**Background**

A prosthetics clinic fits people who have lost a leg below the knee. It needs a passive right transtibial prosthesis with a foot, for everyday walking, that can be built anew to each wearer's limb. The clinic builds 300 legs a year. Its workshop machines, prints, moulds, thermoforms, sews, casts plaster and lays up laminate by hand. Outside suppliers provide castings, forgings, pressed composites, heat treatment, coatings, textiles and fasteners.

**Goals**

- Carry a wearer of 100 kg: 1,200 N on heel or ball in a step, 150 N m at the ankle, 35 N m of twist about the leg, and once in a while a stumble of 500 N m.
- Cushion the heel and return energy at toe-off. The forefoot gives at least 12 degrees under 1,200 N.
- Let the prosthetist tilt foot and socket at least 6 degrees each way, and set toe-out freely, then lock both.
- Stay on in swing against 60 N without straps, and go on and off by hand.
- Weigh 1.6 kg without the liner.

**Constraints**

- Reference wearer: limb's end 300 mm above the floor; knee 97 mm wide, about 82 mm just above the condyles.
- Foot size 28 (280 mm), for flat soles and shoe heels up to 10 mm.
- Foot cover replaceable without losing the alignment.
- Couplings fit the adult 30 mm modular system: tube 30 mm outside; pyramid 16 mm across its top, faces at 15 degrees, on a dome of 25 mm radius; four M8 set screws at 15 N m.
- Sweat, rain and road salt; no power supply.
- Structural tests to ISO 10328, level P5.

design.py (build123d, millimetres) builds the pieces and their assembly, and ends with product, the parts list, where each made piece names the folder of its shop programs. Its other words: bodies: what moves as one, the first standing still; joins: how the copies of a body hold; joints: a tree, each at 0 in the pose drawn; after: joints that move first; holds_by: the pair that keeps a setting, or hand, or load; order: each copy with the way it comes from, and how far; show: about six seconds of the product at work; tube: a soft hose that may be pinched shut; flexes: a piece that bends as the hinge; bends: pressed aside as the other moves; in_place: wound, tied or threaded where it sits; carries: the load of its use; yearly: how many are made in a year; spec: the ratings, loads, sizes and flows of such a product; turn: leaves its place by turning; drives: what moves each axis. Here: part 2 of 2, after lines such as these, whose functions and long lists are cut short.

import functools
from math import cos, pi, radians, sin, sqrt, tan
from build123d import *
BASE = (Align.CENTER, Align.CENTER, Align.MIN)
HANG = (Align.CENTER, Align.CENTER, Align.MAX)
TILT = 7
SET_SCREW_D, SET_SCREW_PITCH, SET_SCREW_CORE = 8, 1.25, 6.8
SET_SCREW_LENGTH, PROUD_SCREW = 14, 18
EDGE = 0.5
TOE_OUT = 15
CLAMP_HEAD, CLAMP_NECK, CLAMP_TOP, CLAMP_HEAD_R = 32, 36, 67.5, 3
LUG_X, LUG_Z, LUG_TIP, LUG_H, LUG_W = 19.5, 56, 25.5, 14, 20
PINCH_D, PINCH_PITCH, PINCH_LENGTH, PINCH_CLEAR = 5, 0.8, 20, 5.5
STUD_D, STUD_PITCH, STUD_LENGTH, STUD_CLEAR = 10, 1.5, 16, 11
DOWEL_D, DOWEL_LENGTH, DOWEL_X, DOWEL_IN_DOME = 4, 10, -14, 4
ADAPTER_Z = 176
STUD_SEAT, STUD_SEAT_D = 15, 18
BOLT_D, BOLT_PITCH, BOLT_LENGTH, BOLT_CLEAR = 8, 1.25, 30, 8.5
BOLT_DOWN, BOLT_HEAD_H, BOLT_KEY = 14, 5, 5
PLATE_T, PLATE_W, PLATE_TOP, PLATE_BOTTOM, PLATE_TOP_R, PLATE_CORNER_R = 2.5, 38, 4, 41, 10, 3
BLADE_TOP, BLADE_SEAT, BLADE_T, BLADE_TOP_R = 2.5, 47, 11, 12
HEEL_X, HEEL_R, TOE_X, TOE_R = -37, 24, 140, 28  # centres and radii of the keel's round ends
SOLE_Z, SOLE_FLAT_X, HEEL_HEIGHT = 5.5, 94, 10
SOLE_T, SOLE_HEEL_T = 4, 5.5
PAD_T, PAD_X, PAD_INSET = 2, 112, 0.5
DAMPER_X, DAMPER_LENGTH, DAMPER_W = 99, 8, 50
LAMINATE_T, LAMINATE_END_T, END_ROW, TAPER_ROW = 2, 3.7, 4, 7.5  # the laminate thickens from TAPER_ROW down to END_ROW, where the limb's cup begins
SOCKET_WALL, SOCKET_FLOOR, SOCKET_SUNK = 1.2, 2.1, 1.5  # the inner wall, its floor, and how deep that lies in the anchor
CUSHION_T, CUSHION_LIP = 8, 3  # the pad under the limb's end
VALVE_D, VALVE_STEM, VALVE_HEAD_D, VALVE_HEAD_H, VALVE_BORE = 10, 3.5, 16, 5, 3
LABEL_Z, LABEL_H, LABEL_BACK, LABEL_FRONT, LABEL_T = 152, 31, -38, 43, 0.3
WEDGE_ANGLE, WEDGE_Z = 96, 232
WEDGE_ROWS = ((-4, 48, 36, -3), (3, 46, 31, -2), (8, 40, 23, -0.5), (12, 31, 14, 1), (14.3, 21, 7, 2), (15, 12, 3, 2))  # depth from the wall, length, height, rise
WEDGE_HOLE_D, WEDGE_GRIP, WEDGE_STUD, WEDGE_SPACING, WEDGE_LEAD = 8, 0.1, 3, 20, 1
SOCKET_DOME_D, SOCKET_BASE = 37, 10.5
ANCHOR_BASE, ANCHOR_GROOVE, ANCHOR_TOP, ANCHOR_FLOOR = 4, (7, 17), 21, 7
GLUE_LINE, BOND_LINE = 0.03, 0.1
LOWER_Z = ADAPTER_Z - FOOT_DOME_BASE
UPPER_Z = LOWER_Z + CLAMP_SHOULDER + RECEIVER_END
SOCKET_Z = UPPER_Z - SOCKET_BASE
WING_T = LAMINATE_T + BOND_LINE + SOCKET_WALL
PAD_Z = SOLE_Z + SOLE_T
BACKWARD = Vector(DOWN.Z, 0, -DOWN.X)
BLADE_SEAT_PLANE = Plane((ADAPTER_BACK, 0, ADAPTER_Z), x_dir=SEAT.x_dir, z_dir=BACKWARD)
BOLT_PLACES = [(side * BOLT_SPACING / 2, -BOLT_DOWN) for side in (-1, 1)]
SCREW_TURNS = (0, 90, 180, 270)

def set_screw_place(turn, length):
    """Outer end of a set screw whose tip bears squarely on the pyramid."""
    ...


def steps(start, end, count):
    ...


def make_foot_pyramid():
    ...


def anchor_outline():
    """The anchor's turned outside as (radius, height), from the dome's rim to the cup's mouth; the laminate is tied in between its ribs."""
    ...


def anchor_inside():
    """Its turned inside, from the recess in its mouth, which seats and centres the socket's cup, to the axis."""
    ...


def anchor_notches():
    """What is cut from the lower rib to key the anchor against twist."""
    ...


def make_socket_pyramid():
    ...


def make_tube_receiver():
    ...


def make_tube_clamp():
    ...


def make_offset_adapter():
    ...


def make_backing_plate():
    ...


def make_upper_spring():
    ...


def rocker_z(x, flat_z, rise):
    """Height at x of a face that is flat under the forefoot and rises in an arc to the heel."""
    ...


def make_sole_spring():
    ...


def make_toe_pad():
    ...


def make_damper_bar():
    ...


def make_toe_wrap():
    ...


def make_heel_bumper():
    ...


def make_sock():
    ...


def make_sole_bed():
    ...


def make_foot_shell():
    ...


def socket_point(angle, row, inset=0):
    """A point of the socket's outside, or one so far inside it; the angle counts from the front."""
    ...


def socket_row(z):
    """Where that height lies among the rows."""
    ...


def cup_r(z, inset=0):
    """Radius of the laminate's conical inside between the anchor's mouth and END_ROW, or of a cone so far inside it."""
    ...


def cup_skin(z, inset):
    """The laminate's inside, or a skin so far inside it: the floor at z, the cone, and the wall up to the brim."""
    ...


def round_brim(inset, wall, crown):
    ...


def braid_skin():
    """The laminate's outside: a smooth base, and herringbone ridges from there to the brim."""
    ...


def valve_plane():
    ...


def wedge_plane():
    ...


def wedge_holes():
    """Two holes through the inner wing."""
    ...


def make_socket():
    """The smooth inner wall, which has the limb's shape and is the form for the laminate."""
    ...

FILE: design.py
def make_socket_laminate():
    with BuildPart() as anchor:  # the room that the anchor takes
        with BuildSketch(Plane.XZ):
            Polygon((0, 0), (SOCKET_DOME_D / 2, 0), *anchor_outline()[1:-1], (0, ANCHOR_TOP), align=None)
        revolve(axis=Axis.Z)
        add(anchor_notches(), mode=Mode.SUBTRACT)
    neck, *ribs, top = anchor.faces().sort_by(Axis.Z)
    (base, *outside), (mouth, *inside) = braid_skin(), cup_skin(ANCHOR_TOP, 0)
    ends = Face(base.outer_wire(), [neck.outer_wire()]), Face(top.outer_wire(), [mouth.outer_wire()])
    with BuildPart() as laminate:
        add(Solid(Shell([*ends, *ribs, *inside, *round_brim(0, LAMINATE_T, LAMINATE_T / 2), *outside])).fix())
        with Locations(valve_plane()):
            Cylinder(VALVE_D / 2 + BOND_LINE, 4 * VALVE_STEM, mode=Mode.SUBTRACT)
            Cylinder(VALVE_HEAD_D / 2 + BOND_LINE, VALVE_HEAD_H, align=BASE, mode=Mode.SUBTRACT)
        add(wedge_holes(), mode=Mode.SUBTRACT)
    return laminate.part


def behind_wedge():
    """All that lies behind the knee wedge, which has its origin on the wing's inside: the wing, less the room of the studs."""
    _, length, height, _ = WEDGE_ROWS[0]
    seat, sections = wedge_plane(), []
    for z in steps(WEDGE_Z - height, WEDGE_Z + 0.8 * height, 10):
        with BuildLine() as section:
            wall = Spline(*[socket_point(angle, socket_row(z), WING_T) for angle in steps(WEDGE_ANGLE - length, WEDGE_ANGLE + length, 24)])
            Polyline(wall @ 0, wall @ 0 + (0, length, 0), wall @ 1 + (0, length, 0), wall @ 1)
        sections.append(seat.to_local_coords(Wire(section.edges())))
    with BuildPart() as studs:
        with GridLocations(WEDGE_SPACING, 0, 2, 1):
            Cylinder((WEDGE_HOLE_D + WEDGE_GRIP) / 2, 2 * WEDGE_STUD)
        chamfer(studs.edges().group_by(Axis.Z)[-1], WEDGE_LEAD)
    with BuildPart() as wing:
        add(Solid.make_loft(sections))
        add(studs.part, mode=Mode.SUBTRACT)
    return wing.part


def wedge_blank():
    """The wedge before the wing bounds it: a ridge with a long slope below, which lies on the condyle."""
    with BuildPart() as blank:
        for depth, length, height, rise in WEDGE_ROWS:
            with BuildSketch(Plane.XY.offset(-depth)), Locations((0, rise)):
                Ellipse(length / 2, height / 2)
        loft()
    return blank.part


def make_knee_wedge():
    with BuildPart() as wedge:
        add(wedge_blank())
        add(behind_wedge(), mode=Mode.SUBTRACT)
    return wedge.part


def make_end_cushion():
    inset, floor, top = 2 * BOND_LINE + SOCKET_WALL, ANCHOR_TOP - SOCKET_SUNK + SOCKET_FLOOR, socket_point(0, END_ROW).Z
    lip = (cup_r(top, inset) - CUSHION_LIP, top + CUSHION_LIP)
    with BuildPart() as cushion:
        with BuildSketch(Plane.XZ):
            with BuildLine():
                Polyline((0, floor + CUSHION_T), (0, floor), (cup_r(floor, inset), floor), (cup_r(top, inset), top), lip)
                TangentArc((0, floor + CUSHION_T), lip, tangent=(1, 0))
            make_face()
        revolve(axis=Axis.Z)
    return cushion.part


def outer_side(x, row, out):
    """The point of the socket's outer side at x, or one so far outside it."""
    angle = -90
    for _ in range(30):
        angle += x - socket_point(angle, row).X
    return socket_point(angle, row, -out)


def make_label():
    """The clinic's label, left blank."""
    sections = []
    for z in steps(LABEL_Z, LABEL_Z + LABEL_H, 4):
        face, back = ([outer_side(x, socket_row(z), out) for x in steps(LABEL_FRONT, LABEL_BACK, 20)] for out in (LABEL_T, GLUE_LINE))
        with BuildLine() as section:
            Spline(*face)
            Line(face[-1], back[-1])
            Spline(*back[::-1])
            Line(back[0], face[0])
        sections.append(Wire(section.edges()))
    with BuildPart() as label:
        add(Solid.make_loft(sections))
    return label.part


def make_anchor_bedding():
    """Light putty that fills the anchor's cup under the socket's floor."""
    with BuildPart() as bedding:
        with BuildSketch(Plane.XZ):
            Polygon((0, ANCHOR_TOP - SOCKET_SUNK), *anchor_inside()[1:], align=None)
        revolve(axis=Axis.Z)
    return bedding.part


# ---------------------------------------------------------------- standard parts

def make_set_screw(length):
    """ISO 4026 M8, flat point."""
    with BuildPart() as screw:
        Cylinder(SET_SCREW_D / 2, length, align=HANG)
        chamfer(screw.edges().sort_by(Axis.Z)[0], 0.6)
        with BuildSketch():
            RegularPolygon(SET_SCREW_D / 4, 6, major_radius=False)
        extrude(amount=-0.39 * length, mode=Mode.SUBTRACT)
    return screw.part


def make_cap_screw(d, length, low=False):
    """ISO 4762, or DIN 7984 with its low head."""
    head, key = {5: (8.5, 4), 8: (13, 6), 10: (16, 8)}[d]
    height, key = (BOLT_HEAD_H, BOLT_KEY) if low else (d, key)
    with BuildPart() as screw:
        Cylinder(head / 2, height, align=BASE)
        if low:
            fillet(screw.edges().sort_by(Axis.Z)[-1], d / 5)
        else:
            chamfer(screw.edges().sort_by(Axis.Z)[-1], d / 10)
        Cylinder(d / 2, length, align=HANG)
        chamfer(screw.edges().sort_by(Axis.Z)[0], 0.6)
        with BuildSketch(Plane.XY.offset(height)):
            RegularPolygon(key / 2, 6, major_radius=False)
        extrude(amount=-0.55 * height, mode=Mode.SUBTRACT)
    return screw.part


def make_dowel(d, length):
    """ISO 2338."""
    with BuildPart() as dowel:
        Cylinder(d / 2, length, align=BASE)
        chamfer(dowel.edges().filter_by(GeomType.CIRCLE), d / 10)
    return dowel.part


def make_valve():
    """One-way valve: the limb drives the air out through it."""
    with BuildPart() as valve:
        Cylinder(VALVE_HEAD_D / 2, VALVE_HEAD_H, align=BASE)
        fillet(valve.edges().sort_by(Axis.Z)[-1], VALVE_HEAD_H / 2)
        Cylinder(VALVE_D / 2, VALVE_STEM, align=HANG)
        chamfer(valve.edges().sort_by(Axis.Z)[0], EDGE)
        Hole(VALVE_BORE / 2)
    return valve.part


LOWER = Location((0, 0, LOWER_Z))
UPPER = Location((0, 0, UPPER_Z)) * Rot(0, 0, TOE_OUT) * Rot(180, 0, 0)
SOCKET = Location((0, 0, SOCKET_Z), (0, 0, TOE_OUT))
PLATE = BLADE_SEAT_PLANE.location * Pos(0, 0, BLADE_T)

if __name__ == "__main__":
    set_screw, bolt = make_set_screw(SET_SCREW_LENGTH), make_cap_screw(BOLT_D, BOLT_LENGTH, low=True)
    assembly = Compound(children=[
        Location() * make_foot_shell(),  # Foot shell-1
        Location() * make_sole_bed(),  # Sole bed-1
        Location() * make_sock(),  # Sock-1
        Location() * make_sole_spring(),  # Sole spring-1
        Location((0, 0, PAD_Z)) * make_toe_pad(),  # Toe pad-1
        Location((DAMPER_X, 0, PAD_Z)) * make_damper_bar(),  # Damper bar-1
        Location() * make_toe_wrap(),  # Toe wrap-1
        Location() * make_upper_spring(),  # Upper spring-1
        Location() * make_heel_bumper(),  # Heel bumper-1
        Location((0, 0, ADAPTER_Z)) * make_offset_adapter(),  # Offset adapter-1
        PLATE * make_backing_plate(),  # Backing plate-1
        *[PLATE * Pos(x, y, PLATE_T) * bolt for x, y in BOLT_PLACES],  # Spring bolt
        LOWER * make_foot_pyramid(),  # Foot pyramid-1
        Location((DOWEL_X, 0, ADAPTER_Z + DOWEL_IN_DOME - DOWEL_LENGTH)) * make_dowel(DOWEL_D, DOWEL_LENGTH),  # Dowel-1
        Location((0, 0, ADAPTER_Z - STUD_SEAT), (180, 0, 0)) * make_cap_screw(STUD_D, STUD_LENGTH),  # Pyramid screw-1
        LOWER * make_tube_clamp(),  # Tube clamp-1
        *[LOWER * set_screw_place(turn, SET_SCREW_LENGTH) * set_screw for turn in SCREW_TURNS],  # Lower set screw
        LOWER * Location((LUG_X, LUG_W / 2, LUG_Z), (-90, 0, 0)) * make_cap_screw(PINCH_D, PINCH_LENGTH),  # Pinch screw-1
        UPPER * make_tube_receiver(),  # Tube receiver-1
        *[UPPER * set_screw_place(turn, SET_SCREW_LENGTH) * set_screw for turn in SCREW_TURNS if turn != 180],  # Upper set screw
        UPPER * set_screw_place(180, PROUD_SCREW) * make_set_screw(PROUD_SCREW),  # Long set screw-1
        UPPER * make_socket_pyramid(),  # Socket pyramid-1
        SOCKET * make_socket(),  # Socket-1
        SOCKET * make_socket_laminate(),  # Socket laminate-1
        SOCKET * make_anchor_bedding(),  # Anchor bedding-1
        SOCKET * make_end_cushion(),  # End cushion-1
        SOCKET * valve_plane().location * make_valve(),  # Expulsion valve-1
        SOCKET * wedge_plane().location * make_knee_wedge(),  # Knee wedge-1
        SOCKET * make_label(),  # Label-1
    ])

# The pyramids are hardened and tempered twice at 640 C to 28 HRC (yield 730 MPa), above the band of 425 to 600 C that leaves 420 brittle and quick to pit.
STAINLESS_PIECE = {"material": "stainless steel 420", "finish": "stainless steel"}
# Receiver and clamp yield near 830 MPa. The screws' locker seals their threads. A tight set screw pushes with 14 kN, which is about 750 MPa at its hole's edge; the lug's root sees 590 MPa.
TITANIUM_PIECE = {"material": "titanium Ti-6Al-4V", "finish": "#8d8b86 anodised"}
# Between their plies they bear 60 MPa of shear, and 25 for life; at the blade's root a step is 17 MPa, and a stumble of 500 N m is 38, or 48 if it acts at the leg's axis.
# E-glass epoxy prepreg of 0.25 mm a ply, 55% fibre, 1.9 g/cm3, cured for 2 h at 125 C and 6 bar; one woven ply at +-45 degrees on each face, four more inside the blade's root, all others along the leaf.
# The upper spring has 44 plies at the adapter and 16 at the toe, the sole spring 22 at the heel and 16 at the toe. Plies end inside, one at a time
GLASS_LEAF = {"material": "glass-fibre epoxy laminate", "finish": "#e3c45c plastic"}

LOWER_SCREWS = {f"lower {side} screw": (f"Lower set screw-{k + 1}", LOWER * set_screw_place(turn, 0))
                for k, (side, turn) in enumerate(zip(("front", "inner", "rear", "outer"), SCREW_TURNS))}
UPPER_SCREWS = {f"upper {side} screw": (copy, UPPER * set_screw_place(turn, 0)) for side, copy, turn in
                zip(("front", "outer", "rear", "inner"), ("Upper set screw-1", "Upper set screw-2", "Long set screw-1", "Upper set screw-3"), SCREW_TURNS)}
BACKED_OFF, PYRAMID_TWIST = 1200, 3
ANKLE_PIVOT, ANKLE_RANGE, SIDE_ROLL = (50, 0, 26), (-6, 20), 3
HEEL_PIVOT, HEEL_BEND = ((DAMPER_X + PAD_X) / 2, 0, SOLE_Z + SOLE_T / 2), 7.5
USER_NEWTONS, STEP_NEWTONS, STEP_NEWTON_METRES, TWIST_NEWTON_METRES = 1000, 1200, 150, 35  # a user of 100 kg: weight, a step's force and moment, torque about the leg


def outward(place):
    return list(Plane(place).z_dir)


def screw_joints(screws, on):
    return [{"name": name, "type": "screw", "on": on, "moves": name, "at": list(place.position), "axis": outward(place),
             "pitch": SET_SCREW_PITCH, "range": [0, BACKED_OFF]} for name, (_, place) in screws.items()]


def screws_in(screws):
    return [{"put": [copy], "from": outward(place), "travel": 20} for copy, place in screws.values()]


def turned(screws, angle):
    return {name: angle for name in screws}


product = {
    "name": "Below-knee prosthesis with a glass-laminate spring foot",
    "yearly": 300,
    "pieces": {
        "Foot shell": {"folder": "foot_shell", "material": "rubber", "finish": "#ecc9a8 plastic"},  # polyurethane
        "Sole bed": {"folder": "sole_bed", "material": "rubber", "finish": "#ecc9a8 plastic"},  # the same polyurethane; a step presses it with 1.1 MPa
        "Sock": {"bought": "knitted polyethylene fibre foot sock, size 28", "material": "fabric", "finish": "white fabric", "grams": 15},
        "Sole spring": {"bought": "glass-fibre epoxy sole leaf of a spring foot, size 28, for 100 kg", **GLASS_LEAF, "grams": 93},
        "Upper spring": {"bought": "glass-fibre epoxy upper leaf of a spring foot, size 28, for 100 kg", **GLASS_LEAF, "grams": 228},
        # Pad, wrap, damper and bumper are bonded with two-part polyurethane adhesive; the laminate is abraded and the rubber is primed with chlorine
        "Toe pad": {"folder": "toe_pad", "material": "rubber NR", "finish": "black rubber"},
        "Damper bar": {"folder": "damper_bar", "material": "rubber NR", "finish": "black rubber"},
        "Toe wrap": {"folder": "toe_wrap", "material": "rubber NR", "finish": "black rubber"},
        "Heel bumper": {"folder": "heel_bumper", "material": "rubber NR", "finish": "black rubber"},  # 70 Shore A: it gives up to 14 mm at heel strike
        "Offset adapter": {"folder": "offset_adapter", "material": "aluminium 7075-T6", "finish": "#17171a anodised"},
        "Backing plate": {"folder": "backing_plate", "material": "aluminium 6061-T6", "finish": "#17171a anodised"},
        "Foot pyramid": {"folder": "foot_pyramid", **STAINLESS_PIECE},
        "Tube clamp": {"folder": "tube_clamp", **TITANIUM_PIECE},
        "Tube receiver": {"folder": "tube_receiver", **TITANIUM_PIECE},
        "Socket pyramid": {"folder": "socket_pyramid", **STAINLESS_PIECE},
        "Socket": {"folder": "socket", "material": "PETG", "finish": "#1a2340 plastic"},
        # The laminate carries the wearer. It is laid by hand over the sanded inner wall and the anchor, wetted under vacuum, cured for 24 h at 25 C to 1.5 g/cm3, and trimmed.
        # Its plies are 0.4 mm each. From the inside:
        #   a glass sleeve over the whole anchor, down to the dome's rim, so that no carbon touches steel;
        #   four carbon plies up to the brim, two sleeves at +-45 degrees and two layers of tape along the socket, tied into the anchor's groove with tow;
        #   four carbon sleeves, tied on the neck under the lower rib, which end one at a time between 32 and 88 mm up;
        #   25 m of 12K carbon tow, wound round groove, notches and ribs until it fills a template of the base's outside, from the neck to 32 mm up;
        #   the blue braid over all. So the wall is 2 mm at the brim, 3.7 at 32 mm up, 8 over the ribs and 12 in the groove, and has fibre throughout.
        # It bears 300 MPa along its plies and 40 in shear. A stumble of 500 N m is 41 MPa in the wall and 80 in the plies round the ribs, and shears it off the ribs with 19;
        # a step is 0.3 of that. The twist presses the notches with 28 MPa
        "Socket laminate": {"bought": "braided glass and carbon-fibre sleeves, carbon tape and tow in epoxy laminating resin", "material": "carbon-fibre epoxy laminate", "finish": "#1a2340 plastic", "grams": 265},
        "Anchor bedding": {"bought": "two-part light resin putty, 0.6 g/cm3", "material": "resin", "finish": "grey plastic", "grams": 15},
        "End cushion": {"folder": "end_cushion", "material": "foam", "finish": "grey foam"},  # polyurethane
        # The wedge narrows the way out from 97 to 82 mm and holds the leg on; 60 N in swing shear its studs with 0.6 MPa
        "Knee wedge": {"folder": "knee_wedge", "material": "rubber", "finish": "grey rubber"},  # polyurethane, 70 Shore A
        # The wearer's liner and knee sleeve seal the brim and the wedge's holes, so that the valve adds suction
        "Expulsion valve": {"bought": "one-way air expulsion valve for a prosthetic socket, stem 10 mm", "material": "ABS", "finish": "black plastic", "grams": 2},
        "Label": {"bought": "white fabric label 90 x 31", "material": "fabric", "finish": "white fabric", "grams": 1},
        # Torques in N m: spring bolts 18, pyramid screw 70, pinch screw 9, set screws 15
        "Spring bolt": {"bought": f"DIN 7984 M{BOLT_D}x{BOLT_LENGTH} low-head socket cap screw, 10.9, zinc flake", "material": "bolt steel 23MnB4", "finish": "zinc steel", "grams": 16,
                        "threads": [{"male": True, "d": BOLT_D, "pitch": BOLT_PITCH, "from": [0, 0, 0], "to": [0, 0, -BOLT_LENGTH]}]},
        "Pyramid screw": {"bought": f"ISO4762 M{STUD_D}x{STUD_LENGTH}", "finish": "zinc steel"},  # class 12.9, zinc flake: at 70 N m it holds the pyramid against 660 N m
        "Pinch screw": {"bought": f"ISO4762 M{PINCH_D}x{PINCH_LENGTH}", "finish": "zinc steel"},  # class 12.9, zinc flake
        "Dowel": {"bought": f"ISO2338 {DOWEL_D}x{DOWEL_LENGTH}"},
        "Lower set screw": {"bought": f"ISO4026 M{SET_SCREW_D}x{SET_SCREW_LENGTH}", "finish": "blackened steel"},
        "Upper set screw": {"bought": f"ISO4026 M{SET_SCREW_D}x{SET_SCREW_LENGTH}", "finish": "zinc steel"},
        "Long set screw": {"bought": f"ISO4026 M{SET_SCREW_D}x{PROUD_SCREW}", "finish": "blackened steel"},
    },
    "bodies": {
        "foot": ["Foot shell-1"],
        "heel": ["Damper bar-1"],  # it rides on the sole spring's free end
        "blade": ["Upper spring-1"],
        "ankle": ["Offset adapter-1", "Backing plate-1", "Spring bolt-1", "Spring bolt-2", "Foot pyramid-1", "Dowel-1", "Pyramid screw-1", "Heel bumper-1"],
        "clamp": ["Tube clamp-1"],
        "pinch screw": ["Pinch screw-1"],
        "tube": ["Tube receiver-1"],
        "socket": ["Socket pyramid-1", "Socket-1", "Socket laminate-1", "Anchor bedding-1", "End cushion-1", "Expulsion valve-1", "Knee wedge-1", "Label-1"],
        **{name: [copy] for name, (copy, _) in (LOWER_SCREWS | UPPER_SCREWS).items()},
    },
    "joins": [
        ["Foot shell-1", "Sole bed-1", "overmould"],
        ["Toe pad-1", "Sole spring-1", "glue"], ["Toe pad-1", "Upper spring-1", "glue"], ["Damper bar-1", "Sole spring-1", "glue"],
        ["Toe wrap-1", "Sole spring-1", "glue"],  # and to the upper spring's tip
        ["Heel bumper-1", "Upper spring-1", "glue"],
        ["Anchor bedding-1", "Socket-1", "glue"], ["Anchor bedding-1", "Socket pyramid-1", "glue"],
        ["Socket laminate-1", "Socket-1", "glue"], ["Socket laminate-1", "Socket pyramid-1", "glue"],  # by its own resin
        ["Expulsion valve-1", "Socket laminate-1", "glue"], ["End cushion-1", "Socket-1", "glue"], ["Label-1", "Socket laminate-1", "glue"],
        ["Knee wedge-1", "Socket-1", "press"],  # by its soft studs, in and out by hand
    ],
    "joints": [
        {"name": "heel", "type": "hinge", "on": "foot", "moves": "heel", "at": HEEL_PIVOT, "axis": [0, 1, 0], "range": [0, HEEL_BEND], "flexes": "Sole spring-1"},
        {"name": "side roll", "type": "hinge", "on": "foot", "moves": "blade", "at": [TOE_X, 0, PAD_Z + PAD_T / 2], "axis": [1, 0, 0], "range": [-SIDE_ROLL, SIDE_ROLL], "flexes": "Toe pad-1"},
        {"name": "ankle", "type": "hinge", "on": "blade", "moves": "ankle", "at": ANKLE_PIVOT, "axis": [0, 1, 0], "range": ANKLE_RANGE, "flexes": "Upper spring-1"},
        {"name": "lower pyramid", "type": "ball", "on": "ankle", "moves": "clamp", "at": [0, 0, LOWER_Z], "axis": [0, 0, 1],
         "range": {"tilt": [-TILT, TILT], "lean": [-TILT, TILT], "turn": [-PYRAMID_TWIST, PYRAMID_TWIST]}, "after": turned(LOWER_SCREWS, BACKED_OFF), "holds_by": ["Lower set screw-1", "Foot pyramid-1"]},
        *screw_joints(LOWER_SCREWS, "clamp"),
        {"name": "pinch screw", "type": "screw", "on": "clamp", "moves": "pinch screw", "at": [LUG_X, 0, LOWER_Z + LUG_Z], "axis": [0, 1, 0], "pitch": PINCH_PITCH, "range": [0, 360]},
        {"name": "toe-out", "type": "hinge", "on": "clamp", "moves": "tube", "at": [0, 0, LOWER_Z + CLAMP_TOP], "axis": [0, 0, 1],
         "after": {"pinch screw": 360}, "holds_by": ["Tube clamp-1", "Tube receiver-1"]},
        *screw_joints(UPPER_SCREWS, "tube"),
        {"name": "upper pyramid", "type": "ball", "on": "tube", "moves": "socket", "at": [0, 0, UPPER_Z], "axis": [0, 0, 1],
         "range": {"tilt": [-TILT, TILT], "lean": [-TILT, TILT], "turn": [-PYRAMID_TWIST, PYRAMID_TWIST]}, "after": turned(UPPER_SCREWS, BACKED_OFF), "holds_by": ["Upper set screw-1", "Socket pyramid-1"]},
    ],
    "drives": [],  # the leg is passive: the user's weight bends its springs
    "bends": [["Heel bumper-1", "Sole spring-1"], ["Sock-1", "Upper spring-1"], ["Sock-1", "Heel bumper-1"], ["Toe wrap-1", "Upper spring-1"], ["Damper bar-1", "Upper spring-1"]],
    "order": [
        {"group": "keel", "steps": [
            {"put": ["Sole spring-1"]},
            {"put": ["Toe pad-1", "Damper bar-1"], "from": [0, 0, 1], "travel": 20},
            {"group": "blade", "steps": [{"put": ["Upper spring-1"]}, {"put": ["Heel bumper-1"], "from": [-1, 0, -0.5], "travel": 50}]},
            {"put": ["@blade"], "from": [0, 0, 1], "travel": 30},
            {"put": ["Toe wrap-1"], "from": [1, 0, 0], "travel": 30},
            {"group": "adapter", "steps": [
                {"put": ["Offset adapter-1"]},
                {"put": ["Dowel-1"], "from": [0, 0, 1], "travel": 15},
                {"put": ["Foot pyramid-1"], "from": [0, 0, 1], "travel": 15},
                {"put": ["Pyramid screw-1"], "from": [0, 0, -1], "travel": 55}]},
            {"put": ["@adapter"], "from": list(-BACKWARD), "travel": 30},
            {"put": ["Backing plate-1"], "from": list(BACKWARD), "travel": 20},
            {"put": ["Spring bolt-1", "Spring bolt-2"], "from": list(BACKWARD), "travel": 35},  # tightened in a jig that holds sole and pyramid square
            {"put": ["Sock-1"], "from": [1, 0, -0.3], "travel": 250}]},  # stretched on over toe and heel
        {"put": ["@keel"]},
        {"group": "shell", "steps": [{"put": ["Sole bed-1"]}, {"put": ["Foot shell-1"], "in_place": "poured"}]},  # in the shell's mould
        {"put": ["@shell"], "from": [1, 0, -0.3], "travel": 280},  # toe first, then levered over the heel with a shoehorn
        {"put": ["Tube clamp-1"], "from": [0, 0, 1], "travel": 25},
        *screws_in(LOWER_SCREWS),
        {"put": ["Tube receiver-1"], "from": [0, 0, 1], "travel": 40},
        {"put": ["Pinch screw-1"], "from": [0, 1, 0], "travel": 25},
        {"group": "socket", "steps": [
            {"put": ["Socket pyramid-1"]},  # held by its faces in the alignment jig, which clocks the socket to it
            {"put": ["Anchor bedding-1"], "in_place": "poured"},
            {"put": ["Socket-1"], "from": [0, 0, 1], "travel": 15},
            {"put": ["Socket laminate-1"], "in_place": "wound"},
            {"put": ["Expulsion valve-1"], "from": outward(SOCKET * valve_plane().location), "travel": 15},
            {"put": ["End cushion-1"], "from": [0, 0, 1], "travel": 250},
            {"put": ["Knee wedge-1"], "from": outward(SOCKET * wedge_plane().location * Rot(180, 0, 0)), "travel": 15},
            {"put": ["Label-1"], "from": [0.25, -1, 0], "travel": 40}]},
        {"put": ["@socket"], "from": [0, 0, 1], "travel": 25},
        *screws_in(UPPER_SCREWS),
    ],
    "show": [
        # One step: heel strike, roll over uneven ground, push-off
        {"move": {"heel": HEEL_BEND}, "seconds": 0.5},
        {"move": {"heel": 0, "side roll": SIDE_ROLL}, "seconds": 0.5},
        {"move": {"side roll": 0, "ankle": ANKLE_RANGE[1]}, "seconds": 0.8},
        {"move": {"ankle": 0}, "seconds": 0.5},
        # Alignment: the screws are backed off, socket and foot are set, and the screws are run in again
        {"move": {**turned(LOWER_SCREWS | UPPER_SCREWS, BACKED_OFF), "pinch screw": 360}, "seconds": 0.6},
        {"move": {"lower pyramid.tilt": TILT, "upper pyramid.tilt": -TILT}, "seconds": 0.6},
        {"move": {"lower pyramid.tilt": 0, "upper pyramid.tilt": 0, "lower pyramid.lean": TILT, "upper pyramid.lean": -TILT}, "seconds": 0.7},
        {"move": {"lower pyramid.lean": 0, "upper pyramid.lean": 0, "toe-out": -2 * TOE_OUT}, "seconds": 0.7},
        {"move": {"toe-out": 0}, "seconds": 0.5},
        {"move": {**turned(LOWER_SCREWS | UPPER_SCREWS, 0), "pinch screw": 0}, "seconds": 0.6},
    ],
    "carries": [{"on": ["Socket laminate-1"], "newtons": USER_NEWTONS}],  # the inner wall only lines it
    "spec": {
        "grams": 1600,
        "size": [280, None, 526],
        # The limb spreads the step's moment over the socket's wall, and screws and seat spread it round each head, where it adds about 70 MPa to the tight screws' stress.
        "loads": [{"joint": "toe-out", "newton_metres": TWIST_NEWTON_METRES},
                  {"joint": "upper pyramid.turn", "newton_metres": TWIST_NEWTON_METRES},
                  {"joint": "ankle", "newton_metres": STEP_NEWTON_METRES},
                  {"on": "Sole spring-1", "newtons": STEP_NEWTONS, "way": [0, 0, 1], "at": [TOE_X, 0, SOLE_Z]},
                  {"on": "Sole spring-1", "newtons": STEP_NEWTONS, "way": [0, 0, 1], "at": [HEEL_X, 0, rocker_z(HEEL_X, SOLE_Z, HEEL_HEIGHT)]},
                  *[{"joint": f"{joint} pyramid.tilt", "newton_metres": STEP_NEWTON_METRES} for joint in ("lower", "upper")]],
    },
}
